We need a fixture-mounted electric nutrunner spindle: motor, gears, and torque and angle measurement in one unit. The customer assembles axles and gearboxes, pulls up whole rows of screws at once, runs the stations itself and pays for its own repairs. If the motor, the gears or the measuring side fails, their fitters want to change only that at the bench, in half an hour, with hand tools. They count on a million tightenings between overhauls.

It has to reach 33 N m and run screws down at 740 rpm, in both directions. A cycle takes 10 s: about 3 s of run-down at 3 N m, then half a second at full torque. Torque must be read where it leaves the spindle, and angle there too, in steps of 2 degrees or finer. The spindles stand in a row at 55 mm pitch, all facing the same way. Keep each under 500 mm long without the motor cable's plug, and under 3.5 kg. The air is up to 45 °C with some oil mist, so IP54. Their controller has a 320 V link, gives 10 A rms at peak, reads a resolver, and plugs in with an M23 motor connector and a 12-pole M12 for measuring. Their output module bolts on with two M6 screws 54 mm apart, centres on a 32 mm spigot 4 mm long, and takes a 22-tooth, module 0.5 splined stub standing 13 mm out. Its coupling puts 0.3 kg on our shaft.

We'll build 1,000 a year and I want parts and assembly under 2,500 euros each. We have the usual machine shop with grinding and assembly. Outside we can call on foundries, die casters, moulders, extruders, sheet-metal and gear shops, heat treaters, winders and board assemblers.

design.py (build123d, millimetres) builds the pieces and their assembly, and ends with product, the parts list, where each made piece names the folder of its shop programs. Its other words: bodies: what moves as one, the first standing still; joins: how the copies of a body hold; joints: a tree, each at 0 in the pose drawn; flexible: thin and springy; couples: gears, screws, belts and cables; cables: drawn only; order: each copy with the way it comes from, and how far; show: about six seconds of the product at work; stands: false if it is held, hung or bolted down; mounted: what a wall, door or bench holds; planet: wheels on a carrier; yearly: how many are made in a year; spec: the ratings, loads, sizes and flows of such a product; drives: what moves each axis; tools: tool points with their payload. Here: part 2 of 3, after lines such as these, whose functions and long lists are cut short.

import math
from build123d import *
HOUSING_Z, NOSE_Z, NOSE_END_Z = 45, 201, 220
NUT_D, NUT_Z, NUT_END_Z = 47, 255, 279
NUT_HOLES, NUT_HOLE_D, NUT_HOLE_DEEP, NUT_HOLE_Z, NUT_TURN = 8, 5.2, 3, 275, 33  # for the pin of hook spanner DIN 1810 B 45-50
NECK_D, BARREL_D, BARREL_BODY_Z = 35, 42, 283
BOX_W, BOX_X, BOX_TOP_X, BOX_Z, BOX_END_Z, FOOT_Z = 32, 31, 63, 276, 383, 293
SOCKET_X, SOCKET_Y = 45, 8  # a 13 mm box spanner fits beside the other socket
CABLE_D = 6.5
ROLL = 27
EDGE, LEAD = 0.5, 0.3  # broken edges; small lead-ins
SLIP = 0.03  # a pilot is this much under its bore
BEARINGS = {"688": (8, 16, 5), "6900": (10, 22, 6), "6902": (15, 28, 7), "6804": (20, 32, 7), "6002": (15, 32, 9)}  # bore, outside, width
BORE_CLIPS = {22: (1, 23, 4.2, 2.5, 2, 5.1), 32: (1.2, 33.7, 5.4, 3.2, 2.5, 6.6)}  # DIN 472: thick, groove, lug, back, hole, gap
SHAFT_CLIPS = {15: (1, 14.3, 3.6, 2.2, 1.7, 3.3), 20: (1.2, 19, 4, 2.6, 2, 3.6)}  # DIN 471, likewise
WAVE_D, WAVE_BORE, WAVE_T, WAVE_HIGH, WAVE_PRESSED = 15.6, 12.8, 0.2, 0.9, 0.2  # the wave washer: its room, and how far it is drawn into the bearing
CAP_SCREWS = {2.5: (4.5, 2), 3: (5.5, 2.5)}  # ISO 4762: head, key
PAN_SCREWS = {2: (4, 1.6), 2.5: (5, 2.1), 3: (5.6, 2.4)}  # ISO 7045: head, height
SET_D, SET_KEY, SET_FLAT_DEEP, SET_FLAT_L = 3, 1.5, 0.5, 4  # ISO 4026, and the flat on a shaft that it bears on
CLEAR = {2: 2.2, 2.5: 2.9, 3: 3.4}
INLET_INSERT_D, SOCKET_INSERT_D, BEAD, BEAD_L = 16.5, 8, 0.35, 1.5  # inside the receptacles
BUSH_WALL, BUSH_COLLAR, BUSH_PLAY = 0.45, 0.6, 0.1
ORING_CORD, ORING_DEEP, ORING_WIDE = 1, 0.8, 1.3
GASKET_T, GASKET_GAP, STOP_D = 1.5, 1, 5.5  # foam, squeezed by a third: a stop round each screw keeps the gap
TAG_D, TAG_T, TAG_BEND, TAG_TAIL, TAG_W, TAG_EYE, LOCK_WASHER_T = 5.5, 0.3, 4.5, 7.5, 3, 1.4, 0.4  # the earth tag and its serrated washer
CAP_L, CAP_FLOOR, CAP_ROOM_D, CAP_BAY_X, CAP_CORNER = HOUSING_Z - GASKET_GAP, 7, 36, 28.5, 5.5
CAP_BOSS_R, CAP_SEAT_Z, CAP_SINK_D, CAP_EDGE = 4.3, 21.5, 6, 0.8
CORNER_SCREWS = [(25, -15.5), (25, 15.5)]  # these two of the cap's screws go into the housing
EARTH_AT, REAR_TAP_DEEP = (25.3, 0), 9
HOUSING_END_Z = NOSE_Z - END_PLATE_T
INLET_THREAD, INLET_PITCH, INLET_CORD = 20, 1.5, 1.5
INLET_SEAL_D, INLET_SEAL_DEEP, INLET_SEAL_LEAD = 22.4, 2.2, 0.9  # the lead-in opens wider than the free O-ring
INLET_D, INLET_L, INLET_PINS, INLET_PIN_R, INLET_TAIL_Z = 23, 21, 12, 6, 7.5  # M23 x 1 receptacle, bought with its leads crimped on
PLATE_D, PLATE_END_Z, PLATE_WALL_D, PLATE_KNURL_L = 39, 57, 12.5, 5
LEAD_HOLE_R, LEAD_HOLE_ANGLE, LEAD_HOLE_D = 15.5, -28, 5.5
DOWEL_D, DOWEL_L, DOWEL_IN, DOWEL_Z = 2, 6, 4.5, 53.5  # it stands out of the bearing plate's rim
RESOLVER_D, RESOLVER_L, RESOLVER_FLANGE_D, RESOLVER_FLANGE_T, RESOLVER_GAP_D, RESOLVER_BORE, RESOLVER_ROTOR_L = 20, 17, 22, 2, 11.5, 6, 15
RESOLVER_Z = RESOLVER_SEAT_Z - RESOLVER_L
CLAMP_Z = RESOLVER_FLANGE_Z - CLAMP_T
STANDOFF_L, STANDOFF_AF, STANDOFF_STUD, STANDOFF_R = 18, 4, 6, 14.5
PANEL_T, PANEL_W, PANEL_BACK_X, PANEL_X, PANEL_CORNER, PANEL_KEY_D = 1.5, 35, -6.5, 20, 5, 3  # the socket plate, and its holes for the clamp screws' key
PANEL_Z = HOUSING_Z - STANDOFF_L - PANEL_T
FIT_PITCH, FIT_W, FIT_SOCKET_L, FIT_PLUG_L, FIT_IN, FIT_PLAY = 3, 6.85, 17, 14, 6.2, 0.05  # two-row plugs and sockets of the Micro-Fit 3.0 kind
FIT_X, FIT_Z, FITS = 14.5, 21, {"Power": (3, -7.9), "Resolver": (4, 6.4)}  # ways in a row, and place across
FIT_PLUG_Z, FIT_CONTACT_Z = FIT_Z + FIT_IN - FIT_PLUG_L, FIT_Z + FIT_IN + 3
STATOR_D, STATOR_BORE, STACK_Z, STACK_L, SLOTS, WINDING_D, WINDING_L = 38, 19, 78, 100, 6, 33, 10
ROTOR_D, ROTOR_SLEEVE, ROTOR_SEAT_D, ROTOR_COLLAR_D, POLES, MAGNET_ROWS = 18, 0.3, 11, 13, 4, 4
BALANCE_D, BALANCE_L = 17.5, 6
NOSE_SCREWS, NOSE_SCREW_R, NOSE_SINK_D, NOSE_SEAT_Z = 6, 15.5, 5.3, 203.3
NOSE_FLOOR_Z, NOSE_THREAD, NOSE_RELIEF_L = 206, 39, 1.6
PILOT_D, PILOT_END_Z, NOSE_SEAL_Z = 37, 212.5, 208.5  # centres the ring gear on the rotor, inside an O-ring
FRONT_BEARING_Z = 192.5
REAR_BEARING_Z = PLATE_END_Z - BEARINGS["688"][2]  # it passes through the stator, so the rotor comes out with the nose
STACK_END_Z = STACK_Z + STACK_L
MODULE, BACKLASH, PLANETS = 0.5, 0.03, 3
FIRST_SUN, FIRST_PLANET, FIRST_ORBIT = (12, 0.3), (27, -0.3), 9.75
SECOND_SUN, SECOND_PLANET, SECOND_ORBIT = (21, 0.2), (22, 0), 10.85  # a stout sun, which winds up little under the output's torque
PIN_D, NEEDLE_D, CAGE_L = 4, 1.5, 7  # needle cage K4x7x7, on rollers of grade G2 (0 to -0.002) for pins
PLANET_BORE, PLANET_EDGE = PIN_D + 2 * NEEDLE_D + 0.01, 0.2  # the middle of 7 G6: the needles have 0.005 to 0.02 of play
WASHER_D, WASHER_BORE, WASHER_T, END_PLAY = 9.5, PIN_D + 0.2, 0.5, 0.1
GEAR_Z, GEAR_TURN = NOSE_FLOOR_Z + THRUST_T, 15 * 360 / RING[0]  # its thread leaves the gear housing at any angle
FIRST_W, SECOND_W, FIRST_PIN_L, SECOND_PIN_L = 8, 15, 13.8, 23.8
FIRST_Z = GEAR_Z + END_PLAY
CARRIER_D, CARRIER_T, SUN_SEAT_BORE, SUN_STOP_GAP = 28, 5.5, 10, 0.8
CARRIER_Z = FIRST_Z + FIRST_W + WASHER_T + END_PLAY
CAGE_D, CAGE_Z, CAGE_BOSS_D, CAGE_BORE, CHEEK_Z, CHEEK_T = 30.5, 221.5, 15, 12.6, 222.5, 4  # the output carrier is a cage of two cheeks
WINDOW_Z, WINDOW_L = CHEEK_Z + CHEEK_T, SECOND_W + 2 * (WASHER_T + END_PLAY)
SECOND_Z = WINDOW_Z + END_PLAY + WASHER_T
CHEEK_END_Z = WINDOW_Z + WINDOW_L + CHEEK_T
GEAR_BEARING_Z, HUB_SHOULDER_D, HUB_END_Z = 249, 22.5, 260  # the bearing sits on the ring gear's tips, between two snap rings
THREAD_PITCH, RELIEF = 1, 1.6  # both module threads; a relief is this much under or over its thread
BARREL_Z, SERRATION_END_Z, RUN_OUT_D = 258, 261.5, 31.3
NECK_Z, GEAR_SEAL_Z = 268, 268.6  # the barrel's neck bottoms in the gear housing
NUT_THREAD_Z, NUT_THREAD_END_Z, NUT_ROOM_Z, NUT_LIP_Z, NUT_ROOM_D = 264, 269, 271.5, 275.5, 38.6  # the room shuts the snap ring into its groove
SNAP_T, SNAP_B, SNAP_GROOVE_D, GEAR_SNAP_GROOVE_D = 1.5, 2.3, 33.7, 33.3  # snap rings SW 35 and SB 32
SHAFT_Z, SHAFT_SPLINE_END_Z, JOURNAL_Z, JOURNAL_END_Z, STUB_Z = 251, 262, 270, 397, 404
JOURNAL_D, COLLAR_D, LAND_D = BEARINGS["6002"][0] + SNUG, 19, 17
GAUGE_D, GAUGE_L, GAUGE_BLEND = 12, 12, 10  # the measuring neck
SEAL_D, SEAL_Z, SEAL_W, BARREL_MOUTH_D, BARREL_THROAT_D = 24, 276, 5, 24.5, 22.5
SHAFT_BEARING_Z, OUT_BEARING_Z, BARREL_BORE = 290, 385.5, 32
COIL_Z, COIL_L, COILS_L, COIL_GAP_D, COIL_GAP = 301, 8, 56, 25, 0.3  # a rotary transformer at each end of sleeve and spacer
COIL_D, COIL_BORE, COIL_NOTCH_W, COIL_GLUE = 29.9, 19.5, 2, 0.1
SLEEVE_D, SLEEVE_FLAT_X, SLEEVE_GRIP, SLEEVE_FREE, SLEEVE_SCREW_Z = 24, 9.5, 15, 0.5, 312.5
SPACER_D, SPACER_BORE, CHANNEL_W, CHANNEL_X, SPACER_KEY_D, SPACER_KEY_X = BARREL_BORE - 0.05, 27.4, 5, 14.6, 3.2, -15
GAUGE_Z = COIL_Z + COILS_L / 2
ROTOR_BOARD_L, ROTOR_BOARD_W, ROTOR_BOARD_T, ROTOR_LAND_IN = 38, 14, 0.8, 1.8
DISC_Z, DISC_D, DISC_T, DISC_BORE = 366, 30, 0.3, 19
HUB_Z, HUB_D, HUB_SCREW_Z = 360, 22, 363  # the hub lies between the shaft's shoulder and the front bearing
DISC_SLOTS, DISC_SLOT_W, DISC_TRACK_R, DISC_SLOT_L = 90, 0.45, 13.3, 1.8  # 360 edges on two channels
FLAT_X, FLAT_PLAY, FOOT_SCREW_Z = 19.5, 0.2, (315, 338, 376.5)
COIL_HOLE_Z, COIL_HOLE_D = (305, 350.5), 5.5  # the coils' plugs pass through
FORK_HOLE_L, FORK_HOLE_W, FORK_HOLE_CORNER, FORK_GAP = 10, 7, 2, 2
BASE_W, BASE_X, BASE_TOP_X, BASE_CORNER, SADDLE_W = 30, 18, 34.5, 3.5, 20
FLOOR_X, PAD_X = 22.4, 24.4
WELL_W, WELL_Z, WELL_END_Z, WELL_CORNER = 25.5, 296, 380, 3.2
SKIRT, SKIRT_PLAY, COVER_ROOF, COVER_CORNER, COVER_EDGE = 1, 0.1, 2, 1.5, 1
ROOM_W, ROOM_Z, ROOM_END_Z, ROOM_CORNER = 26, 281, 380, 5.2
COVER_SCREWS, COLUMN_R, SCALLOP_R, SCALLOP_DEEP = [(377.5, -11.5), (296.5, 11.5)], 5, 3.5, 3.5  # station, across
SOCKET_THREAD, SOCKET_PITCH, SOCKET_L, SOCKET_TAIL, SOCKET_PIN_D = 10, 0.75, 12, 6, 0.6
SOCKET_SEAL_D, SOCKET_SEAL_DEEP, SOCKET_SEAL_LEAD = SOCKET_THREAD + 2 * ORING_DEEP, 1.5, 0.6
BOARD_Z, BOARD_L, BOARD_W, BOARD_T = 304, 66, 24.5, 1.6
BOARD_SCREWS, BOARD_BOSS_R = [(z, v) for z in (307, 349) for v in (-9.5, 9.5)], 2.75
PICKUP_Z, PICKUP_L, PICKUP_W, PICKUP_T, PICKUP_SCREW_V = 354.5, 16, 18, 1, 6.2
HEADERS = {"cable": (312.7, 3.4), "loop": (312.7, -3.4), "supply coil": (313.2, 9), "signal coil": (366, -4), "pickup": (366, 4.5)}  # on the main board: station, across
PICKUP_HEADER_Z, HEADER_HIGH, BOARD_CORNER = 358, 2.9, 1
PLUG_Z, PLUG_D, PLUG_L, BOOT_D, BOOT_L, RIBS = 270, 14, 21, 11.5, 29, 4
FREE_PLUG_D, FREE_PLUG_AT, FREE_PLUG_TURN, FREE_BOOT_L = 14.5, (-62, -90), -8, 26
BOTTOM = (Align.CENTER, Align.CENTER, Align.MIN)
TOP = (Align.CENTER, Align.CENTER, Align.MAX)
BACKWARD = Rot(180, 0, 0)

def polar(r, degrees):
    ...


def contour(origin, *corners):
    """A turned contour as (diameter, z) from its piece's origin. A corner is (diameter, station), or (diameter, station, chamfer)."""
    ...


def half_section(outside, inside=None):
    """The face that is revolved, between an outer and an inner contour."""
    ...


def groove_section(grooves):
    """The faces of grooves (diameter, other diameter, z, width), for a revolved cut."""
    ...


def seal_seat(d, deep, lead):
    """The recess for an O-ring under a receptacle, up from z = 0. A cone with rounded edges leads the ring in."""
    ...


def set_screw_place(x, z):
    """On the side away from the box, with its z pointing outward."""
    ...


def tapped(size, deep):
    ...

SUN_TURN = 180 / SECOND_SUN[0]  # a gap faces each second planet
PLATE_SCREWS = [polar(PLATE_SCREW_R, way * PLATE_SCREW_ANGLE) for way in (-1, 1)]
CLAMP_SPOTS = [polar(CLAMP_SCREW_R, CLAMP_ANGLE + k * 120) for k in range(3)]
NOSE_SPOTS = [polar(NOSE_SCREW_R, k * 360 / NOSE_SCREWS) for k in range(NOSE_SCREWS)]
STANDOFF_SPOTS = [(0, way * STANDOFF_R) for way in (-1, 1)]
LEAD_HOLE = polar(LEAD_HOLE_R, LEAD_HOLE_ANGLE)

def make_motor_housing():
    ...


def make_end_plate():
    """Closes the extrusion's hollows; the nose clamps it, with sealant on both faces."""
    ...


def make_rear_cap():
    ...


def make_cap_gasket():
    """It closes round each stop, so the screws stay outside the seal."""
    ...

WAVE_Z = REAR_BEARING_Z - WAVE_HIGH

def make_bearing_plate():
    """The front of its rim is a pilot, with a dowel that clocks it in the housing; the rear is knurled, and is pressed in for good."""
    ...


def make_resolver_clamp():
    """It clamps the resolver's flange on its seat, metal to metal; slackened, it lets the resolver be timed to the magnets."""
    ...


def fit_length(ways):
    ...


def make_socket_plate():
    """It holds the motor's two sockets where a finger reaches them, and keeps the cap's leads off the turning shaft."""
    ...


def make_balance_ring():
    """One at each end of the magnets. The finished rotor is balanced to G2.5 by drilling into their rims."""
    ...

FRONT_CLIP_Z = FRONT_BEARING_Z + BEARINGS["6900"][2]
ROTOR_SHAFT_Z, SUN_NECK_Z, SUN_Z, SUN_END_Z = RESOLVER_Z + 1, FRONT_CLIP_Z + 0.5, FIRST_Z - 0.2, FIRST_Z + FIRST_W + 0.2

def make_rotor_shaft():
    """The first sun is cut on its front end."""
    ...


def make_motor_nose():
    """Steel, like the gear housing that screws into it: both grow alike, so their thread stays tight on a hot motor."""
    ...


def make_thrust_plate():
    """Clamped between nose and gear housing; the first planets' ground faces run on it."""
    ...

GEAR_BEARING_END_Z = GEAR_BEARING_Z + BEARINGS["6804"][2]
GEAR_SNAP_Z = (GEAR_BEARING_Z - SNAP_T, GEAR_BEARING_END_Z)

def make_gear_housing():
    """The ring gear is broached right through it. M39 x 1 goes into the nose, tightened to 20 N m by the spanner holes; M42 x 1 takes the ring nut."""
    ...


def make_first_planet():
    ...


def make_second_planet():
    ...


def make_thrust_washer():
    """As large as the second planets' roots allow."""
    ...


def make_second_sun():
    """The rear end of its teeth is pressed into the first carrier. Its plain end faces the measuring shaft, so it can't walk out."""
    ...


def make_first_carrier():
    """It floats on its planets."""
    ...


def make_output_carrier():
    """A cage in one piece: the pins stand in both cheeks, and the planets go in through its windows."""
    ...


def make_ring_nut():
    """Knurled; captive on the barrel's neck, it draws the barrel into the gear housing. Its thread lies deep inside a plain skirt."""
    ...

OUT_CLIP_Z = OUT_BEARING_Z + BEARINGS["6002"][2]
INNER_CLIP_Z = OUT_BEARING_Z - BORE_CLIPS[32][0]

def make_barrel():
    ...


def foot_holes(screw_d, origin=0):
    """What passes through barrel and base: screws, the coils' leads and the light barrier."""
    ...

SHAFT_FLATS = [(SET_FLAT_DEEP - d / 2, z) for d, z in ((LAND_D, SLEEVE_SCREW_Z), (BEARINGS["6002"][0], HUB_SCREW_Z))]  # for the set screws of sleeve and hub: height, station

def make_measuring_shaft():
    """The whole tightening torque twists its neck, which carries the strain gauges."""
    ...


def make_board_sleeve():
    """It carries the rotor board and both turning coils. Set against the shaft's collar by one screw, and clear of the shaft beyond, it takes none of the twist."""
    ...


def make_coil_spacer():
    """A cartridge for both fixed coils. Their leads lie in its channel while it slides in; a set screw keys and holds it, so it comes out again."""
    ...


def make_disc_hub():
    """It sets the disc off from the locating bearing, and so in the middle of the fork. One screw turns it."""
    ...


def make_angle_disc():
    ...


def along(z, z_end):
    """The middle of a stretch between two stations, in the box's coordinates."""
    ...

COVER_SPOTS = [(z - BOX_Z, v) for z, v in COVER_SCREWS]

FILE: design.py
BOARD_SPOTS = [(z - BOX_Z, v) for z, v in BOARD_SCREWS]
PICKUP_SPOTS = [(DISC_Z - BOX_Z, way * PICKUP_SCREW_V) for way in (-1, 1)]
BASE_TAPS, BASE_TAP_DEEP = [(COVER_SPOTS, 3, GASKET_GAP), (BOARD_SPOTS, 2, 0)], 6.5  # places, thread, height of the mouth


def room_with_bosses(z, z_end, width, corner, bosses):
    """A pocket that a mill can cut, round bosses (spots, radius) that are tied to its long walls."""
    with BuildSketch() as room:
        with Locations(along(z, z_end)):
            Rectangle(z_end - z, width)
        for spots, r in bosses:
            for u, v in spots:
                with Locations((u, v + math.copysign(width / 2, v))):
                    SlotCenterToCenter(width, 2 * r, rotation=90, mode=Mode.SUBTRACT)
        offset(amount=-corner)
        offset(amount=corner)
    return room.sketch


def base_well():
    return room_with_bosses(WELL_Z, WELL_END_Z, WELL_W, WELL_CORNER, [(COVER_SPOTS, COLUMN_R), (BOARD_SPOTS, BOARD_BOSS_R)])


def cover_room():
    return room_with_bosses(ROOM_Z, ROOM_END_Z, ROOM_W, ROOM_CORNER, [(COVER_SPOTS, COLUMN_R)])


def cover_outline():
    with BuildSketch() as outline, Locations(along(BOX_Z, BOX_END_Z)):
        RectangleRounded(BOX_END_Z - BOX_Z, BOX_W, COVER_CORNER)
    return outline.sketch


def base_outline(play=0.0):
    with BuildSketch() as outline, Locations(along(BOX_Z, BOX_END_Z)):
        RectangleRounded(BOX_END_Z - BOX_Z - 2 * (SKIRT - play), BASE_W + 2 * play, BASE_CORNER + play)
    return outline.sketch


PAD_Z, PAD_END_Z = PICKUP_Z + 1.5, PICKUP_Z + PICKUP_L + 2


def make_box_base():
    """Its top face is z = 0. The foot sits on the barrel's flat, the plate closes the cover."""
    with BuildPart() as base:
        extrude(base_outline(), amount=BASE_X - BASE_TOP_X)
        with Locations(*COVER_SPOTS):
            Cylinder(STOP_D / 2, GASKET_GAP, align=BOTTOM)
        with Locations((0, 0, BOX_X - BASE_TOP_X)):
            Box(FOOT_Z - BOX_Z, BOX_W, BASE_TOP_X, align=(Align.MIN, Align.CENTER, Align.MAX), mode=Mode.SUBTRACT)  # clear of the ring nut
        with BuildSketch(Plane.YZ), Locations((0, BASE_X - BASE_TOP_X)):
            Trapezoid(SADDLE_W + 2 * (FLAT_X - BASE_X), FLAT_X - BASE_X, 45, align=(Align.CENTER, Align.MIN))
        extrude(amount=BOX_END_Z - BOX_Z, mode=Mode.SUBTRACT)
        extrude(base_well(), amount=PAD_X - BASE_TOP_X, mode=Mode.SUBTRACT)
        extrude(base_floor(), amount=FLOOR_X - BASE_TOP_X, mode=Mode.SUBTRACT)
        extrude(foot_holes(CLEAR[3], BOX_Z), amount=BASE_X - BASE_TOP_X, mode=Mode.SUBTRACT)
        with Locations(Plane.XY.offset(PAD_X - BASE_TOP_X)), Locations(*PICKUP_SPOTS):
            Cylinder(2 / 2, PAD_X - FLAT_X, align=TOP, mode=Mode.SUBTRACT)
        for spots, size, top in BASE_TAPS:
            with Locations(Plane.XY.offset(top)), Locations(*spots):
                add(tapped(size, BASE_TAP_DEEP + top), mode=Mode.SUBTRACT)
    return base.part


def base_floor():
    """The well's deeper parts, on both sides of the pad that carries the pickup."""
    with BuildSketch() as floor:
        add(base_well())
        with Locations(along(PAD_Z, PAD_END_Z)):
            Rectangle(PAD_END_Z - PAD_Z, BOX_W, mode=Mode.SUBTRACT)
        for face in floor.faces():
            add(face, mode=Mode.SUBTRACT)
            add(offset(offset(face, -WELL_CORNER + 0.1, mode=Mode.PRIVATE), WELL_CORNER - 0.1, mode=Mode.PRIVATE))
    return floor.sketch


def scallops(r=SCALLOP_R):
    """Recesses round the cover's two screws, open to the sides."""
    with BuildSketch() as recesses:
        for u, v in COVER_SPOTS:
            with Locations((u, v + math.copysign(r + 1, v))):
                SlotCenterToCenter(2 * r + 2, 2 * r, rotation=90)
    return recesses.sketch


SOCKET_HOLES = [(way * SOCKET_Y, SOCKET_X - BOX_X) for way in (-1, 1)]  # on the cover's rear face


def make_box_cover():
    """Its rim is z = 0."""
    height = BOX_TOP_X - BOX_X
    with BuildPart() as cover:
        extrude(cover_outline(), amount=height)
        chamfer(cover.edges().group_by(Axis.Z)[-1], COVER_EDGE)
        chamfer(cover.edges().group_by(Axis.Z)[0], LEAD)
        extrude(base_outline(SKIRT_PLAY), amount=BASE_TOP_X + GASKET_GAP - BOX_X, mode=Mode.SUBTRACT)
        extrude(cover_room(), amount=height - COVER_ROOF, mode=Mode.SUBTRACT)
        extrude(Pos(0, 0, height) * scallops(), amount=-SCALLOP_DEEP, mode=Mode.SUBTRACT)
        with Locations(*COVER_SPOTS):
            Cylinder(CLEAR[3] / 2, height, align=BOTTOM, mode=Mode.SUBTRACT)
        with BuildSketch(Plane.YZ), Locations(*SOCKET_HOLES):
            Circle(SOCKET_THREAD / 2)  # M10 x 0.75 for the M12 receptacles
        extrude(amount=ROOM_Z - BOX_Z + ROOM_CORNER, mode=Mode.SUBTRACT)
        with Locations(Plane.YZ), Locations(*SOCKET_HOLES):
            add(seal_seat(SOCKET_SEAL_D, SOCKET_SEAL_DEEP, SOCKET_SEAL_LEAD), mode=Mode.SUBTRACT)
    return cover.part


def make_cover_gasket():
    """It passes inside the stops, so the screws stay outside the seal."""
    with BuildPart() as gasket:
        with BuildSketch():
            add(base_outline())
            add(cover_room(), mode=Mode.SUBTRACT)
            add(scallops(STOP_D / 2 + 0.05), mode=Mode.SUBTRACT)
        extrude(amount=GASKET_T)
    return gasket.part


def board(length, width, thickness, holes=()):
    """A bare board from x = 0, with holes (x, y, diameter)."""
    with BuildPart() as laminate:
        with BuildSketch():
            RectangleRounded(length, width, BOARD_CORNER, align=(Align.MIN, Align.CENTER))
            for x, y, d in holes:
                with Locations((x, y)):
                    Circle(d / 2, mode=Mode.SUBTRACT)
        extrude(amount=thickness)
    return laminate.part


MAIN_HOLES = [(z - BOARD_Z, v, CLEAR[2]) for z, v in BOARD_SCREWS]
PICKUP_HOLES = [(DISC_Z - PICKUP_Z, v, CLEAR[2]) for _, v in PICKUP_SPOTS]


def make_main_board():
    """Regulator, coil driver, demodulator, pulse shaping, calibration memory, line drivers and their protection."""
    return board(BOARD_L, BOARD_W, BOARD_T, MAIN_HOLES)


def make_pickup_board():
    return board(PICKUP_L, PICKUP_W, PICKUP_T, PICKUP_HOLES)


def make_rotor_board():
    """Rectifier, regulator, bridge balance, calibration shunt, amplifier and voltage-to-frequency converter; it turns with the shaft."""
    return board(ROTOR_BOARD_L, ROTOR_BOARD_W, ROTOR_BOARD_T)


# ---- Bought parts
def ring(bore, outside, length, broken=0.0):
    with BuildPart() as part:
        Cylinder(outside / 2, length, align=BOTTOM)
        Cylinder(bore / 2, length, align=BOTTOM, mode=Mode.SUBTRACT)
        if broken:
            chamfer(part.edges().filter_by(GeomType.CIRCLE), broken)
    return part.part


def make_inner_ring(name):
    bore, outside, width = BEARINGS[name]
    rim = bore + 0.32 * (outside - bore)
    with BuildPart() as part:
        add(ring(bore, rim, width, LEAD))
        with Locations((0, 0, width / 2)):
            Torus((bore + outside) / 4, 0.14 * (outside - bore) + 0.02, mode=Mode.SUBTRACT)  # the raceway
    return part.part


def make_outer_ring(name):
    """With its balls and seals."""
    bore, outside, width = BEARINGS[name]
    lip, rim = bore + 0.32 * (outside - bore) + 0.1, outside - 0.28 * (outside - bore)
    with BuildPart() as part:
        revolve(half_section(contour(0, (outside, 0, LEAD), (outside, width, LEAD)), [(rim, 0), (rim, LEAD), (lip, LEAD), (lip, width - LEAD), (rim, width - LEAD), (rim, width)]), Axis.Z)
        with Locations((0, 0, width / 2)):
            Torus((bore + outside) / 4, 0.14 * (outside - bore))  # the balls' track
    return part.part


def make_cap_screw(size, length):
    head, key = CAP_SCREWS[size]
    with BuildPart() as screw:
        revolve(half_section(contour(0, (size, -length, 0.12 * size), (size, 0), (head, 0), (head, size, 0.1 * size))), Axis.Z)
        with BuildSketch(Plane.XY.offset(size)):
            RegularPolygon(key / 2, 6, major_radius=False)
        extrude(amount=-0.55 * size, mode=Mode.SUBTRACT)
    return screw.part


def make_pan_screw(size, length):
    head, height = PAN_SCREWS[size]
    with BuildPart() as screw:
        revolve(half_section(contour(0, (size, -length, 0.12 * size), (size, 0), (head, 0), (head, height))), Axis.Z)
        fillet(screw.edges().sort_by(Axis.Z)[-1], height / 2)
        with BuildSketch(Plane.XY.offset(height)):
            for turn in (0, 90):
                Rectangle(size, size / 4, rotation=turn)
        extrude(amount=-0.6 * height, mode=Mode.SUBTRACT)
    return screw.part


def make_set_screw(length):
    with BuildPart() as screw:
        revolve(half_section(contour(0, (SET_D, -length, 0.12 * SET_D), (SET_D, 0))), Axis.Z)
        with BuildSketch():
            RegularPolygon(SET_KEY / 2, 6, major_radius=False)
        extrude(amount=-0.39 * length, mode=Mode.SUBTRACT)
    return screw.part


def make_standoff():
    """Its stud points to -z."""
    with BuildPart() as standoff:
        with BuildSketch():
            RegularPolygon(STANDOFF_AF / 2, 6, major_radius=False)
        extrude(amount=STANDOFF_L)
        revolve(half_section(contour(0, (2.5, -STANDOFF_STUD, LEAD), (2.5, 0))), Axis.Z)
        with Locations((0, 0, STANDOFF_L)):
            Cylinder(2.5 / 2, STANDOFF_STUD, align=TOP, mode=Mode.SUBTRACT)
    return standoff.part


def make_pin(d, length):
    with BuildPart() as pin:
        revolve(half_section(contour(0, (d, 0, LEAD), (d, length, LEAD))), Axis.Z)
    return pin.part


def make_o_ring(bore, cord):
    with BuildPart() as o_ring:
        Torus((bore + cord) / 2, cord / 2)
    return o_ring.part


def make_bore_clip(bore):
    thick, groove, lug, back, hole, gap = BORE_CLIPS[bore]
    reach, across = groove / 2 - lug + hole, gap / 2 + hole
    turn = math.asin(across / reach)
    with BuildPart() as clip:
        with BuildSketch():
            Circle(groove / 2 + back)
            with Locations((0, -0.2 * back)):
                Circle(groove / 2 - 0.8 * back, mode=Mode.SUBTRACT)
            with Locations(Rot(0, 0, math.degrees(turn))), Locations((-gap / 4, -groove / 2)):
                Rectangle(2 * hole + gap / 2, 2 * lug)
            mirror(about=Plane.YZ)
            Circle(groove / 2, mode=Mode.INTERSECT)
            Rectangle(gap, groove, align=(Align.CENTER, Align.MAX), mode=Mode.SUBTRACT)
            with Locations(*[(way * across, -reach * math.cos(turn)) for way in (-1, 1)]):
                Circle(hole / 2, mode=Mode.SUBTRACT)
        extrude(amount=thick)
    return clip.part


def make_shaft_clip(shaft):
    thick, groove, lug, back, hole, gap = SHAFT_CLIPS[shaft]
    inner, across = groove / 2, gap / 2 + hole
    with BuildPart() as clip:
        with BuildSketch():
            with Locations((0, 0.2 * back)):
                Circle(inner + 0.8 * back)
            with Locations((-across, -0.6 * inner), (across, -0.6 * inner)):
                Rectangle(2 * hole, inner + lug, align=(Align.CENTER, Align.MAX))
            Circle(inner + lug, mode=Mode.INTERSECT)
            Circle(inner, mode=Mode.SUBTRACT)
            Rectangle(gap, inner + 2 * lug, align=(Align.CENTER, Align.MAX), mode=Mode.SUBTRACT)
            with Locations(*[(way * across, -math.sqrt((inner + lug - hole) ** 2 - across**2)) for way in (-1, 1)]):
                Circle(hole / 2, mode=Mode.SUBTRACT)
        extrude(amount=thick)
    return clip.part


def make_snap_ring(bore, gap):
    with BuildPart() as snap:
        add(ring(bore, bore + 2 * SNAP_B, SNAP_T))
        Box(gap, bore, 2 * SNAP_T, align=(Align.CENTER, Align.MAX, Align.CENTER), mode=Mode.SUBTRACT)
    return snap.part


def make_wave_washer():
    wave = (WAVE_HIGH + WAVE_PRESSED - WAVE_T) / 2
    edges = [Edge.make_spline([(*polar(d / 2, a), wave + wave * math.cos(math.radians(3 * a))) for a in range(0, 360, 10)], periodic=True) for d in (WAVE_BORE, WAVE_D)]
    with BuildPart() as washer:
        extrude(Face.make_surface_from_curves(*edges), amount=WAVE_T, dir=(0, 0, 1))
    return washer.part


def make_needle_cage(needles=8):
    middle = (PIN_D + PLANET_BORE) / 4
    with BuildPart() as cage:
        add(ring(2 * middle - 0.6 * NEEDLE_D, 2 * middle + 0.6 * NEEDLE_D, CAGE_L))
        with Locations((0, 0, CAGE_L / 2)), PolarLocations(middle, needles):
            Cylinder(NEEDLE_D / 2, CAGE_L - 1.6)
    return cage.part


def make_lip_seal():
    """The open side, at z = 0, faces the gear grease."""
    with BuildPart() as seal:
        revolve(half_section(contour(0, (SEAL_D, 0, LEAD), (SEAL_D, SEAL_W, LEAD)),
                             [(SEAL_D - 2.4, 0), (SEAL_D - 2.4, 3.6), (JOURNAL_D + 3.6, 3.6), (JOURNAL_D + 3.6, 0.4), (JOURNAL_D + 2, 0.4), (JOURNAL_D, 1.4), (JOURNAL_D + 2, 3.6), (JOURNAL_D + 2.2, SEAL_W)]), Axis.Z)
    return seal.part


def stator_slots():
    with BuildSketch() as slots:
        Circle(STATOR_D / 2 - 3.5)
        Circle(STATOR_BORE / 2 + 1, mode=Mode.SUBTRACT)
        with PolarLocations(STATOR_D / 4, SLOTS):
            Rectangle(STATOR_D / 2, 5, mode=Mode.SUBTRACT)  # the teeth
    return slots.sketch


def make_stator_stack():
    with BuildPart() as stack:
        add(ring(STATOR_BORE, STATOR_D, STACK_L))
        extrude(stator_slots(), amount=STACK_L, mode=Mode.SUBTRACT)
        with PolarLocations(STATOR_BORE / 2, SLOTS, 180 / SLOTS):
            Box(3, 1.5, STACK_L, align=BOTTOM, mode=Mode.SUBTRACT)  # slot openings
    return stack.part


def make_stator_winding():
    """Three phases and a thermistor, potted."""
    with BuildPart() as winding:
        extrude(stator_slots(), amount=STACK_L)
        with Locations((0, 0, -WINDING_L), (0, 0, STACK_L)):
            add(ring(STATOR_BORE + 1, WINDING_D, WINDING_L))
        fillet([e for k in (0, -1) for e in winding.edges().group_by(Axis.Z)[k]], 2)
    return winding.part


def make_rotor_magnets():
    """Four poles in four rows."""
    with BuildPart() as magnets:
        add(ring(ROTOR_SEAT_D, ROTOR_D - 2 * ROTOR_SLEEVE, STACK_L))
        with PolarLocations(ROTOR_D / 2, POLES):
            Box(4, 0.8, STACK_L, align=BOTTOM, mode=Mode.SUBTRACT)
        revolve(groove_section([(ROTOR_D, ROTOR_D - 4, k * STACK_L / MAGNET_ROWS - 0.1, 0.2) for k in range(1, MAGNET_ROWS)]), Axis.Z, mode=Mode.SUBTRACT)
    return magnets.part


def make_resolver_stator():
    length = RESOLVER_L - RESOLVER_FLANGE_T
    with BuildPart() as stator:
        revolve(half_section(contour(0, (RESOLVER_D, 0, EDGE), (RESOLVER_D, length), (RESOLVER_FLANGE_D - SLIP, length), (RESOLVER_FLANGE_D - SLIP, RESOLVER_L, LEAD)),
                             [(RESOLVER_GAP_D, 0), (RESOLVER_GAP_D, RESOLVER_L)]), Axis.Z)
    return stator.part


def make_coil_core(back, opens):
    """A ferrite ring between two diameters. Its channel opens toward the air gap; a notch along its back, on +x, lets the leads out."""
    floor = (back + opens) / 2
    with BuildPart() as core:
        add(ring(min(back, opens), max(back, opens), COIL_L, 0.2))
        revolve(groove_section([(opens, floor, 2, COIL_L - 4)]), Axis.Z, mode=Mode.SUBTRACT)
        with Locations((back / 2, 0, 0)):
            Box(abs(back - floor) + 0.4, COIL_NOTCH_W, COIL_L, align=BOTTOM, mode=Mode.SUBTRACT)
    return core.part


def make_coil_winding(back, opens):
    floor = (back + opens) / 2
    with BuildPart() as winding:
        revolve(groove_section([(opens + math.copysign(0.4, floor - opens), floor, 2, COIL_L - 4)]), Axis.Z)
    return winding.part


FIXED_COIL, TURNING_COIL = (COIL_D, COIL_GAP_D + 2 * COIL_GAP), (COIL_BORE, COIL_GAP_D)


def make_strain_gauge():
    """A half bridge with grids at 45 degrees, under its coat; it lies on +x."""
    with BuildPart() as gauge:
        with BuildSketch(Plane.XZ), Locations((GAUGE_D / 2, 0)):
            Rectangle(0.3, 10, align=(Align.MIN, Align.CENTER))
        revolve(axis=Axis.Z, revolution_arc=30)
        mirror(about=Plane.XZ)
    return gauge.part


def make_light_barrier():
    """A fork that hangs from z = 0; the disc runs in its gap."""
    reach = PAD_X - DISC_TRACK_R + 1.3
    with BuildPart() as fork:
        Box(FORK_HOLE_L - 2, FORK_HOLE_W - 2, reach, align=TOP)
        with Locations((DISC_T / 2, 0, DISC_D / 2 + 1 - PAD_X)):
            Box(FORK_GAP, FORK_HOLE_W, reach, align=TOP, mode=Mode.SUBTRACT)
    return fork.part


def make_bush(hole, length):
    """Lines a hole for leads; its collar stands on z = 0."""
    with BuildPart() as bush:
        revolve(half_section(contour(0, (hole - BUSH_PLAY, -length, 0.2), (hole - BUSH_PLAY, 0), (hole + 2 * BUSH_COLLAR, 0), (hole + 2 * BUSH_COLLAR, BUSH_COLLAR)),
                             contour(0, (hole - 2 * BUSH_WALL, -length), (hole - 2 * BUSH_WALL, BUSH_COLLAR, -LEAD))), Axis.Z)
    return bush.part


def make_earth_tag():
    with BuildPart() as tag:
        with BuildSketch():
            Circle(TAG_D / 2)
            Rectangle(TAG_BEND, TAG_W, align=(Align.MIN, Align.CENTER))
            Circle(3.2 / 2, mode=Mode.SUBTRACT)
        extrude(amount=TAG_T)
        with BuildSketch(Plane.YZ.offset(TAG_BEND)):
            Rectangle(TAG_W, TAG_TAIL - TAG_W / 2, align=(Align.CENTER, Align.MIN))
            with Locations((0, TAG_TAIL - TAG_W / 2)):
                Circle(TAG_W / 2)
                Circle(TAG_EYE / 2, mode=Mode.SUBTRACT)
        extrude(amount=TAG_T / 2, both=True)
    return tag.part


def make_lock_washer():
    with BuildPart() as washer:
        add(ring(3.2, 6, LOCK_WASHER_T))
        with PolarLocations(3, 9):
            Box(1.4, 0.3, LOCK_WASHER_T, align=BOTTOM, mode=Mode.SUBTRACT)  # between its teeth
    return washer.part


def cavities(ways):
    return [(side * FIT_PITCH / 2, (k - (ways - 1) / 2) * FIT_PITCH) for side in (-1, 1) for k in range(ways)]


def make_fit_socket(ways):
    """Its mouth is z = 0. An arm at each end snaps behind the plate, and the plug's latch hooks over the catch on +x."""
    length, plate = fit_length(ways), PANEL_Z - FIT_Z
    with BuildPart() as socket:
        Box(FIT_W, length, FIT_SOCKET_L, align=BOTTOM)
        with BuildSketch(Plane.YZ):
            with BuildLine():
                Polyline((length / 2, plate - 2), (length / 2 + 0.6, plate - 0.3), (length / 2 + 0.6, plate), (length / 2, plate), close=True)
            make_face()
            with Locations((length / 2, plate + PANEL_T)):
                Rectangle(1.2, 1.2, align=Align.MIN)
            mirror(about=Plane.YZ)
        extrude(amount=1.5, both=True)
        with BuildSketch(Plane.XZ):
            with BuildLine():
                Polyline((FIT_W / 2, 0.2), (FIT_W / 2 + 0.7, 2), (FIT_W / 2, 2), close=True)
            make_face()
        extrude(amount=1, both=True)
        Box(FIT_W - 1.2, length - 1.2, FIT_IN, align=BOTTOM, mode=Mode.SUBTRACT)
        with Locations(Plane.XY.offset(FIT_CONTACT_Z - FIT_Z)), Locations(*cavities(ways)):
            Box(2.3, 2.3, FIT_SOCKET_L, align=BOTTOM, mode=Mode.SUBTRACT)
    return socket.part


def make_fit_plug(ways):
    """The leads enter at z = 0; its latch lies on +x, and keys it too."""
    length, body = fit_length(ways), FIT_PLUG_L - FIT_IN
    with BuildPart() as plug:
        Box(FIT_W, length, body, align=BOTTOM)
        Box(FIT_W - 1.2 - 2 * FIT_PLAY, length - 1.2 - 2 * FIT_PLAY, FIT_PLUG_L - FIT_PLAY, align=BOTTOM)
        with BuildSketch(Plane.XZ), Locations((FIT_W / 2, 0)):
            with Locations((0, 2)):
                Rectangle(1, 1, align=Align.MIN)  # the latch's root
            with Locations((0.8, 0)):
                Rectangle(0.7, body + 3.6, align=Align.MIN)
            with Locations((0.2, body + 2 + FIT_PLAY)):
                Polygon((0, 0), (0.6, 0), (0.6, 1.5), align=None)
        extrude(amount=1.5, both=True)
        with Locations(*cavities(ways)):
            Box(2.3, 2.3, body - 1, align=BOTTOM, mode=Mode.SUBTRACT)
    return plug.part


INLET_SPOTS = [polar(INLET_PIN_R, k * 360 / (INLET_PINS - 3)) for k in range(INLET_PINS - 3)] + [polar(2.2, k * 120) for k in range(3)]
M12_SPOTS = [polar(2.8, k * 360 / 9) for k in range(9)] + [polar(1, k * 120) for k in range(3)]


def beads(d, spots=((0, 0),)):
    """The collars that hold an insert in its shell, and contacts in their insert."""
    with BuildPart() as collars, Locations(Plane.XY.offset(BEAD_L)), Locations(*spots):
        Cylinder(d / 2 + BEAD, BEAD_L, align=BOTTOM)
    return collars.part


def make_inlet_shell():
    """M23 x 1 outside, screwed into the cap; its seat is z = 0."""
    with BuildPart() as shell:
        revolve(half_section(contour(0, (INLET_D - 1.5, -INLET_L, LEAD), (INLET_D - 1.5, 3 - INLET_L), (INLET_D, 3 - INLET_L, EDGE), (INLET_D, -7, EDGE), (INLET_D - 1.5, -7), (INLET_D - 1.5, -5),
                                     (INLET_D + 1, -5, EDGE), (INLET_D + 1, 0), (INLET_THREAD, 0), (INLET_THREAD, CAP_FLOOR, EDGE)),
                             [(19, -INLET_L), (19, -6), (INLET_INSERT_D, -6), (INLET_INSERT_D, CAP_FLOOR)]), Axis.Z)
        with Locations((9.5, 0, -INLET_L + 2)):
            Box(2, 2, INLET_L - 8, align=BOTTOM)  # the key
        add(beads(INLET_INSERT_D), mode=Mode.SUBTRACT)
    return shell.part


def make_insert(d, z, z_end, spots, pin):
    with BuildPart() as insert:
        with Locations((0, 0, z)):
            Cylinder(d / 2, z_end - z, align=BOTTOM)
        add(beads(d))
        add(make_contacts(z, z_end, spots, pin), mode=Mode.SUBTRACT)
    return insert.part


def make_contacts(z, z_end, spots, pin):
    with BuildPart() as contacts:
        with BuildSketch(Plane.XY.offset(z)), Locations(*spots):
            Circle(pin / 2)
        extrude(amount=z_end - z)
        add(beads(pin, spots))
    return contacts.part


def make_socket_shell():
    """M12 x 1 outside, screwed into the box; its seat is z = 0."""
    with BuildPart() as shell:
        with BuildSketch():
            RegularPolygon(13 / 2, 6, major_radius=False)
            Circle(14.4 / 2, mode=Mode.INTERSECT)
        extrude(amount=-3.5)
        revolve(half_section(contour(0, (12, -SOCKET_L, EDGE), (12, 0), (SOCKET_THREAD, 0), (SOCKET_THREAD, ROOM_Z - BOX_Z, EDGE))), Axis.Z)
        revolve(half_section([(9, -SOCKET_L), (9, -3.5), (SOCKET_INSERT_D, -3.5), (SOCKET_INSERT_D, SOCKET_TAIL)]), Axis.Z, mode=Mode.SUBTRACT)
        add(beads(SOCKET_INSERT_D), mode=Mode.SUBTRACT)
    return shell.part


def make_socket_cap():
    """Seals the second socket; its mouth is z = 0."""
    with BuildPart() as cap:
        revolve(half_section(contour(0, (PLUG_D - 0.5, 0, LEAD), (PLUG_D - 0.5, SOCKET_L - 3.5, EDGE))), Axis.Z)
        Cylinder(12 / 2, SOCKET_L - 4.5, align=BOTTOM, mode=Mode.SUBTRACT)
    return cap.part


def make_plug_shell():
    """The coupling nut and the screen sleeve behind it; the nut's mouth is z = 0 and the cable leaves toward +z."""
    with BuildPart() as shell:
        revolve(half_section(contour(0, (PLUG_D, 0, EDGE), (PLUG_D, 11, EDGE), (PLUG_D - 2, 11), (PLUG_D - 2, 12), (PLUG_D - 1, 12, LEAD), (PLUG_D - 1, PLUG_L, EDGE)),
                             [(12, 0), (12, 6.2), (8.5, 6.2), (8.5, PLUG_L)]), Axis.Z)
        with PolarLocations(PLUG_D / 2, 16), Locations((0, 0, 1.5)):
            Cylinder(0.4, 8, align=BOTTOM, mode=Mode.SUBTRACT)  # grip flutes
    return shell.part


def make_plug_boot():
    """The moulded body, with the insert in front and a ribbed bend guard behind."""
    guard, end = PLUG_L + 13, PLUG_L + BOOT_L
    with BuildPart() as boot:
        revolve(half_section(contour(0, (8.5, -2), (8.5, PLUG_L), (BOOT_D, PLUG_L), (BOOT_D, guard), (BOOT_D - 2.5, end, EDGE))), Axis.Z)
        revolve(groove_section([(BOOT_D + 1, BOOT_D - 2.2 - 0.5 * k, guard + k * (end - guard) / RIBS, 1.3) for k in range(RIBS)]), Axis.Z, mode=Mode.SUBTRACT)
        with Locations((0, 0, -2)), Locations(*M12_SPOTS):
            Cylinder(SOCKET_PIN_D / 2, 8, align=BOTTOM, mode=Mode.SUBTRACT)
        with Locations((0, 0, end)):
            Cylinder(CABLE_D / 2, 5, align=TOP, mode=Mode.SUBTRACT)
    return boot.part


def make_free_plug_boot():
    """The cable enters at z = 0."""
    with BuildPart() as boot:
        revolve(half_section(contour(0, (10.5, 0, EDGE), (12.5, 10), (13, FREE_BOOT_L, EDGE))), Axis.Z)
        Cylinder(CABLE_D / 2, 5, align=BOTTOM, mode=Mode.SUBTRACT)
    return boot.part


def make_free_plug_shell():
    z = FREE_BOOT_L
    with BuildPart() as shell:
        revolve(half_section(contour(0, (FREE_PLUG_D, z, EDGE), (FREE_PLUG_D, z + 10), (11, z + 13), (8.5, z + 13), (8.5, z + 17.5, EDGE))), Axis.Z)
        with PolarLocations(FREE_PLUG_D / 2, 16, 11.25), Locations((0, 0, z + 2)):
            Cylinder(0.4, 7, align=BOTTOM, mode=Mode.SUBTRACT)  # grip flutes
        with Locations((0, 0, z + 17.5)):
            Cylinder(3.5, 6, align=TOP, mode=Mode.SUBTRACT)
    return shell.part

def make_marker_clip():
    """A clear tie round the cable (along z), with a holder for a label on +x and its head opposite."""
    with BuildPart() as clip:
        with Locations((CABLE_D / 2 + 2.6, 0, 0)):
            Box(5, 6, 13)
        with Locations((-CABLE_D / 2 - 2.2, 0, 0)):
            Box(4, 4, 4.5)
        fillet(clip.edges().filter_by(Axis.Y), 0.6)
        Cylinder(CABLE_D / 2 + 0.9, 3.5)
        Cylinder(CABLE_D / 2 - 0.1, 13, mode=Mode.SUBTRACT)  # drawn tight
        with Locations((CABLE_D / 2 + 3.4, 0, 0)):
            Box(1.2, 4.5, 13, mode=Mode.SUBTRACT)
    return clip.part


# ---- Places
SPINDLE = Location(Plane((0, 0, NUT_D / 2), x_dir=Vector(-1, 0, 0).rotate(Axis.Y, ROLL), z_dir=(0, 1, 0)))


def at(z, spot=(0, 0)):
    return SPINDLE * Pos(*spot, z)


def beside(x, z, across=0):
    """The place of a piece that lies on the box's side of the axis, at height x and station z."""
    return SPINDLE * Location(Plane((x, -across, z), x_dir=(0, 0, 1), z_dir=(1, 0, 0)))


def orbits(orbit, z):
    return [SPINDLE * Rot(0, 0, k * 360 / PLANETS) * Pos(orbit, 0, z) for k in range(PLANETS)]


def world(x, y, z):
    return [round(v, 3) for v in (SPINDLE * Pos(x, y, z)).position]


def way(x, y, z):
    return [round(v, 5) for v in ((SPINDLE * Pos(x, y, z)).position - SPINDLE.position).normalized()]


def on_cable(point, heading):
    return Location(Plane(point, x_dir=Vector(heading).cross(Vector(0, 0, 1)), z_dir=heading))


SOCKET_SPOTS = [(SOCKET_X, -SOCKET_Y), (SOCKET_X, SOCKET_Y)]  # the cable's, and a second one for a test instrument
FREE_PLUG_WAY = (*polar(1, FREE_PLUG_TURN), 0)
FREE_PLUG = on_cable((*FREE_PLUG_AT, FREE_PLUG_D / 2), FREE_PLUG_WAY)
CLIPS = [((-46, 213, 36), (-0.25, -1, -0.12)), ((-112, -57, 4.5), (0.65, -0.76, 0))]
CABLE_LIES = [CLIPS[0], ((-70, 165, 25), (-0.6, -0.8, -0.22)), ((-113, 110, 10), (-0.6, -0.8, -0.17)), ((-141.5, 54, CABLE_D / 2), (-0.22, -1, 0)),
              ((-140, -2, CABLE_D / 2), (0.28, -1, 0)), CLIPS[1]]
TAG_Z = HOUSING_Z - LOCK_WASHER_T
ROTOR_BOARD_Z = GAUGE_Z - ROTOR_BOARD_L / 2
COIL_STATIONS = (COIL_Z, COIL_Z + COILS_L - COIL_L)
CAGE_PLACES = [(FIRST_ORBIT, FIRST_Z + (FIRST_W - CAGE_L) / 2), (SECOND_ORBIT, SECOND_Z + 0.4), (SECOND_ORBIT, SECOND_Z + SECOND_W - CAGE_L - 0.4)]
WASHER_PLACES = [(FIRST_ORBIT, FIRST_Z + FIRST_W), (SECOND_ORBIT, WINDOW_Z), (SECOND_ORBIT, SECOND_Z + SECOND_W)]

if __name__ == "__main__":
    cover_screw, washer, needles = make_pan_screw(3, 30), make_thrust_washer(), make_needle_cage()
    first_planet, second_planet = make_first_planet(), make_second_planet()
    assembly = Compound(children=[
        at(HOUSING_Z) * make_motor_housing(),  # Motor housing-1
        at(HOUSING_END_Z) * make_end_plate(),  # End plate-1
        at(0) * make_rear_cap(),  # Rear cap-1
        at(HOUSING_Z - (GASKET_GAP + GASKET_T) / 2) * make_cap_gasket(),  # Cap gasket-1
        *[at(CAP_SEAT_Z, spot) * BACKWARD * make_cap_screw(3, 30) for spot in (*CORNER_SCREWS, *PLATE_SCREWS)],  # Cap screw
        at(0) * make_inlet_shell(),  # Motor connector shell-1
        at(0) * make_insert(INLET_INSERT_D, -6, CAP_FLOOR, INLET_SPOTS, 1.5),  # Motor connector insert-1
        at(0) * make_contacts(-16, INLET_TAIL_Z, INLET_SPOTS, 1.5),  # Motor connector contacts-1
        at(INLET_SEAL_DEEP - INLET_CORD / 2) * make_o_ring(INLET_THREAD, INLET_CORD),  # Connector O-ring-1
        at(HOUSING_Z, EARTH_AT) * BACKWARD * make_lock_washer(),  # Earth washer-1
        at(TAG_Z, EARTH_AT) * BACKWARD * Rot(0, 0, -90) * make_earth_tag(),  # Earth tag-1
        at(TAG_Z - TAG_T, EARTH_AT) * BACKWARD * make_pan_screw(3, 6),  # Earth screw-1
        at(HOUSING_Z) * make_bearing_plate(),  # Bearing plate-1
        at(DOWEL_Z, (PLATE_D / 2 - DOWEL_IN, 0)) * Rot(0, 90, 0) * make_pin(DOWEL_D, DOWEL_L),  # Dowel-1
        at(HOUSING_Z, LEAD_HOLE) * BACKWARD * make_bush(LEAD_HOLE_D, PLATE_END_Z - HOUSING_Z),  # Motor lead bush-1
        at(WAVE_Z) * make_wave_washer(),  # Wave washer-1
        at(REAR_BEARING_Z) * make_outer_ring("688"),  # Rear rotor bearing outer-1
        at(REAR_BEARING_Z) * make_inner_ring("688"),  # Rear rotor bearing inner-1
        at(RESOLVER_Z) * make_resolver_stator(),  # Resolver stator-1
        at(ROTOR_SHAFT_Z) * ring(RESOLVER_BORE, RESOLVER_GAP_D - 0.6, RESOLVER_ROTOR_L, LEAD),  # Resolver rotor-1
        at(CLAMP_Z) * make_resolver_clamp(),  # Resolver clamp-1
        *[at(CLAMP_Z, spot) * BACKWARD * make_cap_screw(2.5, 10) for spot in CLAMP_SPOTS],  # Clamp screw
        *[at(HOUSING_Z, spot) * BACKWARD * make_standoff() for spot in STANDOFF_SPOTS],  # Standoff
        at(PANEL_Z) * make_socket_plate(),  # Socket plate-1
        *[at(PANEL_Z, spot) * BACKWARD * make_cap_screw(2.5, 6) for spot in STANDOFF_SPOTS],  # Plate screw
        at(FIT_Z, (FIT_X, FITS["Power"][1])) * make_fit_socket(FITS["Power"][0]),  # Power socket-1
        at(FIT_PLUG_Z, (FIT_X, FITS["Power"][1])) * make_fit_plug(FITS["Power"][0]),  # Power plug-1
        at(FIT_Z, (FIT_X, FITS["Resolver"][1])) * make_fit_socket(FITS["Resolver"][0]),  # Resolver socket-1
        at(FIT_PLUG_Z, (FIT_X, FITS["Resolver"][1])) * make_fit_plug(FITS["Resolver"][0]),  # Resolver plug-1
        at(STACK_Z) * make_stator_stack(),  # Stator stack-1
        at(STACK_Z) * make_stator_winding(),  # Stator winding-1
        at(STACK_Z) * make_rotor_magnets(),  # Rotor magnets-1
        at(STACK_Z) * ring(ROTOR_D - 2 * ROTOR_SLEEVE, ROTOR_D, STACK_L),  # Rotor sleeve-1
        *[at(z) * make_balance_ring() for z in (STACK_END_Z, STACK_Z - BALANCE_L)],  # Balance ring
        at(ROTOR_SHAFT_Z) * make_rotor_shaft(),  # Rotor shaft-1
        at(NOSE_Z) * make_motor_nose(),  # Motor nose-1
        at(NOSE_SEAL_Z + ORING_WIDE / 2) * make_o_ring(PILOT_D, ORING_CORD),  # Nose O-ring-1
        *[at(NOSE_SEAT_Z, spot) * make_cap_screw(2.5, 10) for spot in NOSE_SPOTS],  # Nose screw
        at(FRONT_BEARING_Z) * make_outer_ring("6900"),  # Front rotor bearing outer-1
        at(FRONT_BEARING_Z) * make_inner_ring("6900"),  # Front rotor bearing inner-1
        at(FRONT_CLIP_Z) * make_bore_clip(22),  # Nose circlip-1
        at(NOSE_FLOOR_Z) * make_thrust_plate(),  # Thrust plate-1
        at(GEAR_Z) * Rot(0, 0, GEAR_TURN) * make_gear_housing(),  # Gear housing-1
        at(CARRIER_Z) * make_first_carrier(),  # First carrier-1
        at(CARRIER_Z) * Rot(0, 0, SUN_TURN) * make_second_sun(),  # Second sun-1
        *[place * make_pin(PIN_D, FIRST_PIN_L) for place in orbits(FIRST_ORBIT, CARRIER_Z + CARRIER_T - FIRST_PIN_L)],  # First planet pin
        *[place * first_planet for place in orbits(FIRST_ORBIT, FIRST_Z)],  # First planet
        at(CAGE_Z) * make_output_carrier(),  # Output carrier-1
        *[place * make_pin(PIN_D, SECOND_PIN_L) for place in orbits(SECOND_ORBIT, (CHEEK_Z + CHEEK_END_Z - SECOND_PIN_L) / 2)],  # Second planet pin
        *[place * second_planet for place in orbits(SECOND_ORBIT, SECOND_Z)],  # Second planet
        *[place * needles for orbit, z in CAGE_PLACES for place in orbits(orbit, z)],  # Needle cage
        *[place * washer for orbit, z in WASHER_PLACES for place in orbits(orbit, z + END_PLAY / 2)],  # Thrust washer
        at(GEAR_BEARING_Z) * make_outer_ring("6804"),  # Carrier bearing outer-1
        at(GEAR_BEARING_Z) * make_inner_ring("6804"),  # Carrier bearing inner-1
        *[at(z) * make_snap_ring(GEAR_SNAP_GROOVE_D - 2 * SNAP_B, 7) for z in GEAR_SNAP_Z],  # Gear housing circlip
        at(GEAR_BEARING_END_Z) * make_shaft_clip(20),  # Carrier circlip-1
        at(GEAR_SEAL_Z + ORING_WIDE / 2) * make_o_ring(NECK_D, ORING_CORD),  # Barrel O-ring-1
        at(NUT_Z) * Rot(0, 0, NUT_TURN) * make_ring_nut(),  # Ring nut-1
        at(NUT_LIP_Z - SNAP_T) * make_snap_ring(SNAP_GROOVE_D, 4),  # Snap ring-1
        at(BARREL_Z) * make_barrel(),  # Barrel-1
        at(SEAL_Z) * make_lip_seal(),  # Lip seal-1
        at(SHAFT_BEARING_Z) * make_outer_ring("6902"),  # Rear shaft bearing outer-1
        at(SHAFT_BEARING_Z) * make_inner_ring("6902"),  # Rear shaft bearing inner-1
        at(OUT_BEARING_Z) * make_outer_ring("6002"),  # Front shaft bearing outer-1
        at(OUT_BEARING_Z) * make_inner_ring("6002"),  # Front shaft bearing inner-1
        *[at(z) * make_bore_clip(32) for z in (INNER_CLIP_Z, OUT_CLIP_Z)],  # Barrel circlip
        at(OUT_CLIP_Z) * make_shaft_clip(15),  # Shaft circlip-1
        at(SHAFT_Z) * make_measuring_shaft(),  # Measuring shaft-1
        *[at(GAUGE_Z) * Rot(0, 0, turn) * make_strain_gauge() for turn in (0, 180)],  # Strain gauge
        *[at(z) * make_coil_core(*FIXED_COIL) for z in COIL_STATIONS],  # Fixed coil core
        *[at(z) * make_coil_winding(*FIXED_COIL) for z in COIL_STATIONS],  # Fixed coil winding
        *[at(z) * make_coil_core(*TURNING_COIL) for z in COIL_STATIONS],  # Turning coil core
        *[at(z) * make_coil_winding(*TURNING_COIL) for z in COIL_STATIONS],  # Turning coil winding
        at(COIL_Z) * make_coil_spacer(),  # Coil spacer-1
        SPINDLE * set_screw_place(SPACER_KEY_X - 6, GAUGE_Z) * make_set_screw(6),  # Spacer screw-1
        at(COIL_Z) * make_board_sleeve(),  # Board sleeve-1
        *[SPINDLE * set_screw_place(x - 3, z) * make_set_screw(3) for x, z in SHAFT_FLATS],  # Set screw
        beside(SLEEVE_FLAT_X, ROTOR_BOARD_Z) * make_rotor_board(),  # Rotor board-1
        at(HUB_Z) * make_disc_hub(),  # Disc hub-1
        at(DISC_Z) * make_angle_disc(),  # Angle disc-1
        beside(BASE_TOP_X, BOX_Z) * make_box_base(),  # Box base-1
        *[beside(FLOOR_X, z) * make_cap_screw(3, 6) for z in FOOT_SCREW_Z],  # Foot screw
        *[beside(FLOOR_X, z) * make_bush(COIL_HOLE_D, FLOOR_X - BARREL_BORE / 2) for z in COIL_HOLE_Z],  # Coil lead bush
        beside(PAD_X, PICKUP_Z) * make_pickup_board(),  # Pickup board-1
        beside(PAD_X, DISC_Z) * make_light_barrier(),  # Light barrier-1
        *[beside(PAD_X + PICKUP_T, DISC_Z, v) * make_pan_screw(2, 5) for _, v in PICKUP_SPOTS],  # Board screw
        beside(BASE_TOP_X, BOARD_Z) * make_main_board(),  # Main board-1
        *[beside(BASE_TOP_X + BOARD_T, z, v) * make_pan_screw(2, 5) for z, v in BOARD_SCREWS],  # Board screw
        beside(BASE_TOP_X + (GASKET_GAP - GASKET_T) / 2, BOX_Z) * make_cover_gasket(),  # Cover gasket-1
        beside(BOX_X, BOX_Z) * make_box_cover(),  # Box cover-1
        *[beside(BOX_TOP_X - SCALLOP_DEEP, z, v) * cover_screw for z, v in COVER_SCREWS],  # Cover screw
        *[at(BOX_Z + SOCKET_SEAL_DEEP - ORING_CORD / 2, spot) * make_o_ring(SOCKET_THREAD, ORING_CORD) for spot in SOCKET_SPOTS],  # Socket O-ring
        *[at(BOX_Z, spot) * make_socket_shell() for spot in SOCKET_SPOTS],  # Box socket shell
        *[at(BOX_Z, spot) * make_insert(SOCKET_INSERT_D, -3.5, SOCKET_TAIL - 2, M12_SPOTS, SOCKET_PIN_D) for spot in SOCKET_SPOTS],  # Box socket insert
        *[at(BOX_Z, spot) * make_contacts(2 - SOCKET_L, SOCKET_TAIL, M12_SPOTS, SOCKET_PIN_D) for spot in SOCKET_SPOTS],  # Box socket contacts
        at(BOX_Z - 4.5, SOCKET_SPOTS[1]) * BACKWARD * make_socket_cap(),  # Socket cap-1
        at(PLUG_Z, SOCKET_SPOTS[0]) * BACKWARD * make_plug_shell(),  # Cable plug shell-1
        at(PLUG_Z, SOCKET_SPOTS[0]) * BACKWARD * make_plug_boot(),  # Cable plug boot-1
        FREE_PLUG * make_free_plug_boot(),  # Free plug boot-1
        FREE_PLUG * make_free_plug_shell(),  # Free plug shell-1
        *[on_cable(*clip) * make_marker_clip() for clip in CLIPS],  # Marker clip
    ])


# ---- Product
def copies(name, count):
    return [f"{name}-{k + 1}" for k in range(count)]


def made(name, material, finish, **more):
    return {name: {"folder": name.lower().replace(" ", "_"), "material": material, "finish": finish, **more}}


def unit(bought, parts):
    """The parts of one bought unit: name: (material, finish, grams, *threads)."""
    return {name: {"bought": bought, "material": material, "finish": finish, "grams": grams, **({"threads": threads} if threads else {})}
            for name, (material, finish, grams, *threads) in parts.items()}


def thread(male, d, pitch, z, z_end):
    return {"male": male, "d": d, "pitch": pitch, "from": [0, 0, z], "to": [0, 0, z_end]}


def rings(name):
    return [f"{name} outer-1", f"{name} inner-1"]


def put(names, heading, travel):
    return {"put": [names] if isinstance(names, str) else names, "from": heading, "travel": travel}


def first(*names):
    return {"put": list(names)}


def wire(d, finish, *corners, body="frame"):
    """A lead from corner to corner in the spindle's frame, each rounded to a radius of three diameters."""
    corners = [Vector(corner) for corner in corners]
    points = [(corners[0], corners[1] - corners[0])]
    for before, corner, after in zip(corners, corners[1:], corners[2:]):
        come, go = (corner - before).normalized(), (after - corner).normalized()
        half = math.radians(come.get_angle(go)) / 2
        reach, inward = 3 * d * math.tan(half), 3 * d * (1 / math.cos(half) - 1)
        points += [(corner - come * reach, come), (corner + (go - come).normalized() * inward, come + go), (corner + go * reach, go)]
    points.append((corners[-1], corners[-1] - corners[-2]))
    return {"d": d, "finish": finish, "through": [[body, world(*point), way(*heading)] for point, heading in points]}


def rise(spot, *stations):
    """Corners of a lead that runs along the spindle."""
    return [(*spot, z) for z in stations]


def cavity(name, k):
    ways, y = FITS[name]
    return FIT_X + cavities(ways)[k][0], y + cavities(ways)[k][1]


def cap_lead(d, finish, pin, z, loop, last_z, spot, end_z=FIT_Z - 1):
    """From a pin of the M23 receptacle, once round the cap, to a plug or to the earth tag."""
    return wire(d, finish, *rise(INLET_SPOTS[pin], INLET_TAIL_Z, z), *loop, *rise(spot, last_z, end_z))


def stator_lead(d, finish, k, dx, dy, angle):
    """From the power socket through the bush to the winding."""
    return wire(d, finish, *rise(cavity("Power", k), FIT_CONTACT_Z, FIT_Z + FIT_SOCKET_L + 1), *rise((LEAD_HOLE[0] + dx, LEAD_HOLE[1] + dy), HOUSING_Z - 1.5, PLATE_END_Z + 2),
                *rise(polar(WINDING_D / 2 - 3.3, LEAD_HOLE_ANGLE + angle), STACK_Z - WINDING_L - 3, STACK_Z - WINDING_L))


FRONT, REAR, OUT, UNDER = way(0, 0, 1), way(0, 0, -1), way(1, 0, 0), way(-1, 0, 0)
BEARING_NAMES = {"Rear rotor bearing": "688", "Front rotor bearing": "6900", "Carrier bearing": "6804", "Rear shaft bearing": "6902", "Front shaft bearing": "6002"}
ALU, EXTRUDED, CASE_STEEL, ALLOY_STEEL, FOAM = "aluminium 6061-T6", "aluminium 6063-T6", "case-hardening steel 16MnCr5", "alloy steel 42CrMo4", "foam"  # closed-cell neoprene
PAIR = (-0.5, 0.5)  # the two cores of a lead
BLACK, BLUED = "#1b1a1a paint", "#202022 blackened steel"
HEADER_X, PICKUP_HEADER_X = BASE_TOP_X + BOARD_T + HEADER_HIGH, PAD_X + PICKUP_T + HEADER_HIGH
FIXED_LEAD_X, TURNING_LEAD_X = sum(FIXED_COIL) / 4, sum(TURNING_COIL) / 4  # where the notches meet the windings


def spring_part(bought, grams):
    return {"bought": bought, "material": "spring steel", "finish": "blackened spring steel", "grams": grams, "flexible": True}


def planet_set(k):
    """A second planet with its needles and washers, as it goes through its window."""
    return {"group": f"planet set {k}", "steps": [first(f"Second planet-{k}"), put(f"Needle cage-{k + 3}", REAR, 12), put(f"Needle cage-{k + 6}", FRONT, 12),
                                                 put(f"Thrust washer-{k + 3}", REAR, 5), put(f"Thrust washer-{k + 6}", FRONT, 5)]}


def receptacle(name, o_ring, k):
    """A receptacle with its greased O-ring on its neck, as it is screwed into its seat."""
    return {"group": f"{name.lower()} {k}", "steps": [first(*[f"{name} {part}-{k}" for part in ("shell", "insert", "contacts")]), put(f"{o_ring}-{k}", FRONT, 10)]}


def coil(kind, k):
    return [f"{kind} coil core-{k}", f"{kind} coil winding-{k}"]


def into(header, x, pin=0):
    """The last corners of a lead, where it goes down from the height x into its plug on the main board."""
    z, across = HEADERS[header]
    return [(height, pin - across, z) for height in (x, HEADER_X)]


product = {
    "name": "Electric servo nutrunner spindle with planetary gearbox and torque transducer",
    "yearly": 1000,
    "pieces": {
        **made("Motor housing", EXTRUDED, BLACK),
        **made("End plate", "aluminium 5052-H32", BLACK),
        **made("Rear cap", EXTRUDED, BLACK, threads=[thread(False, INLET_THREAD, INLET_PITCH, INLET_SEAL_DEEP, CAP_FLOOR)]),
        **made("Cap gasket", FOAM, "black foam"),
        **made("Bearing plate", ALU, "aluminium"),
        **made("Resolver clamp", "stainless steel 304", "stainless steel"),
        **made("Socket plate", "aluminium 5052-H32", "aluminium"),
        **made("Balance ring", "brass C360", "brass"),
        **made("Rotor shaft", CASE_STEEL, "ground steel"),
        **made("Motor nose", "steel C45", BLUED, threads=[thread(False, NOSE_THREAD, THREAD_PITCH, PILOT_END_Z + NOSE_RELIEF_L - NOSE_Z, NOSE_END_Z - NOSE_Z)]),
        **made("Thrust plate", "spring steel", "bright steel"),
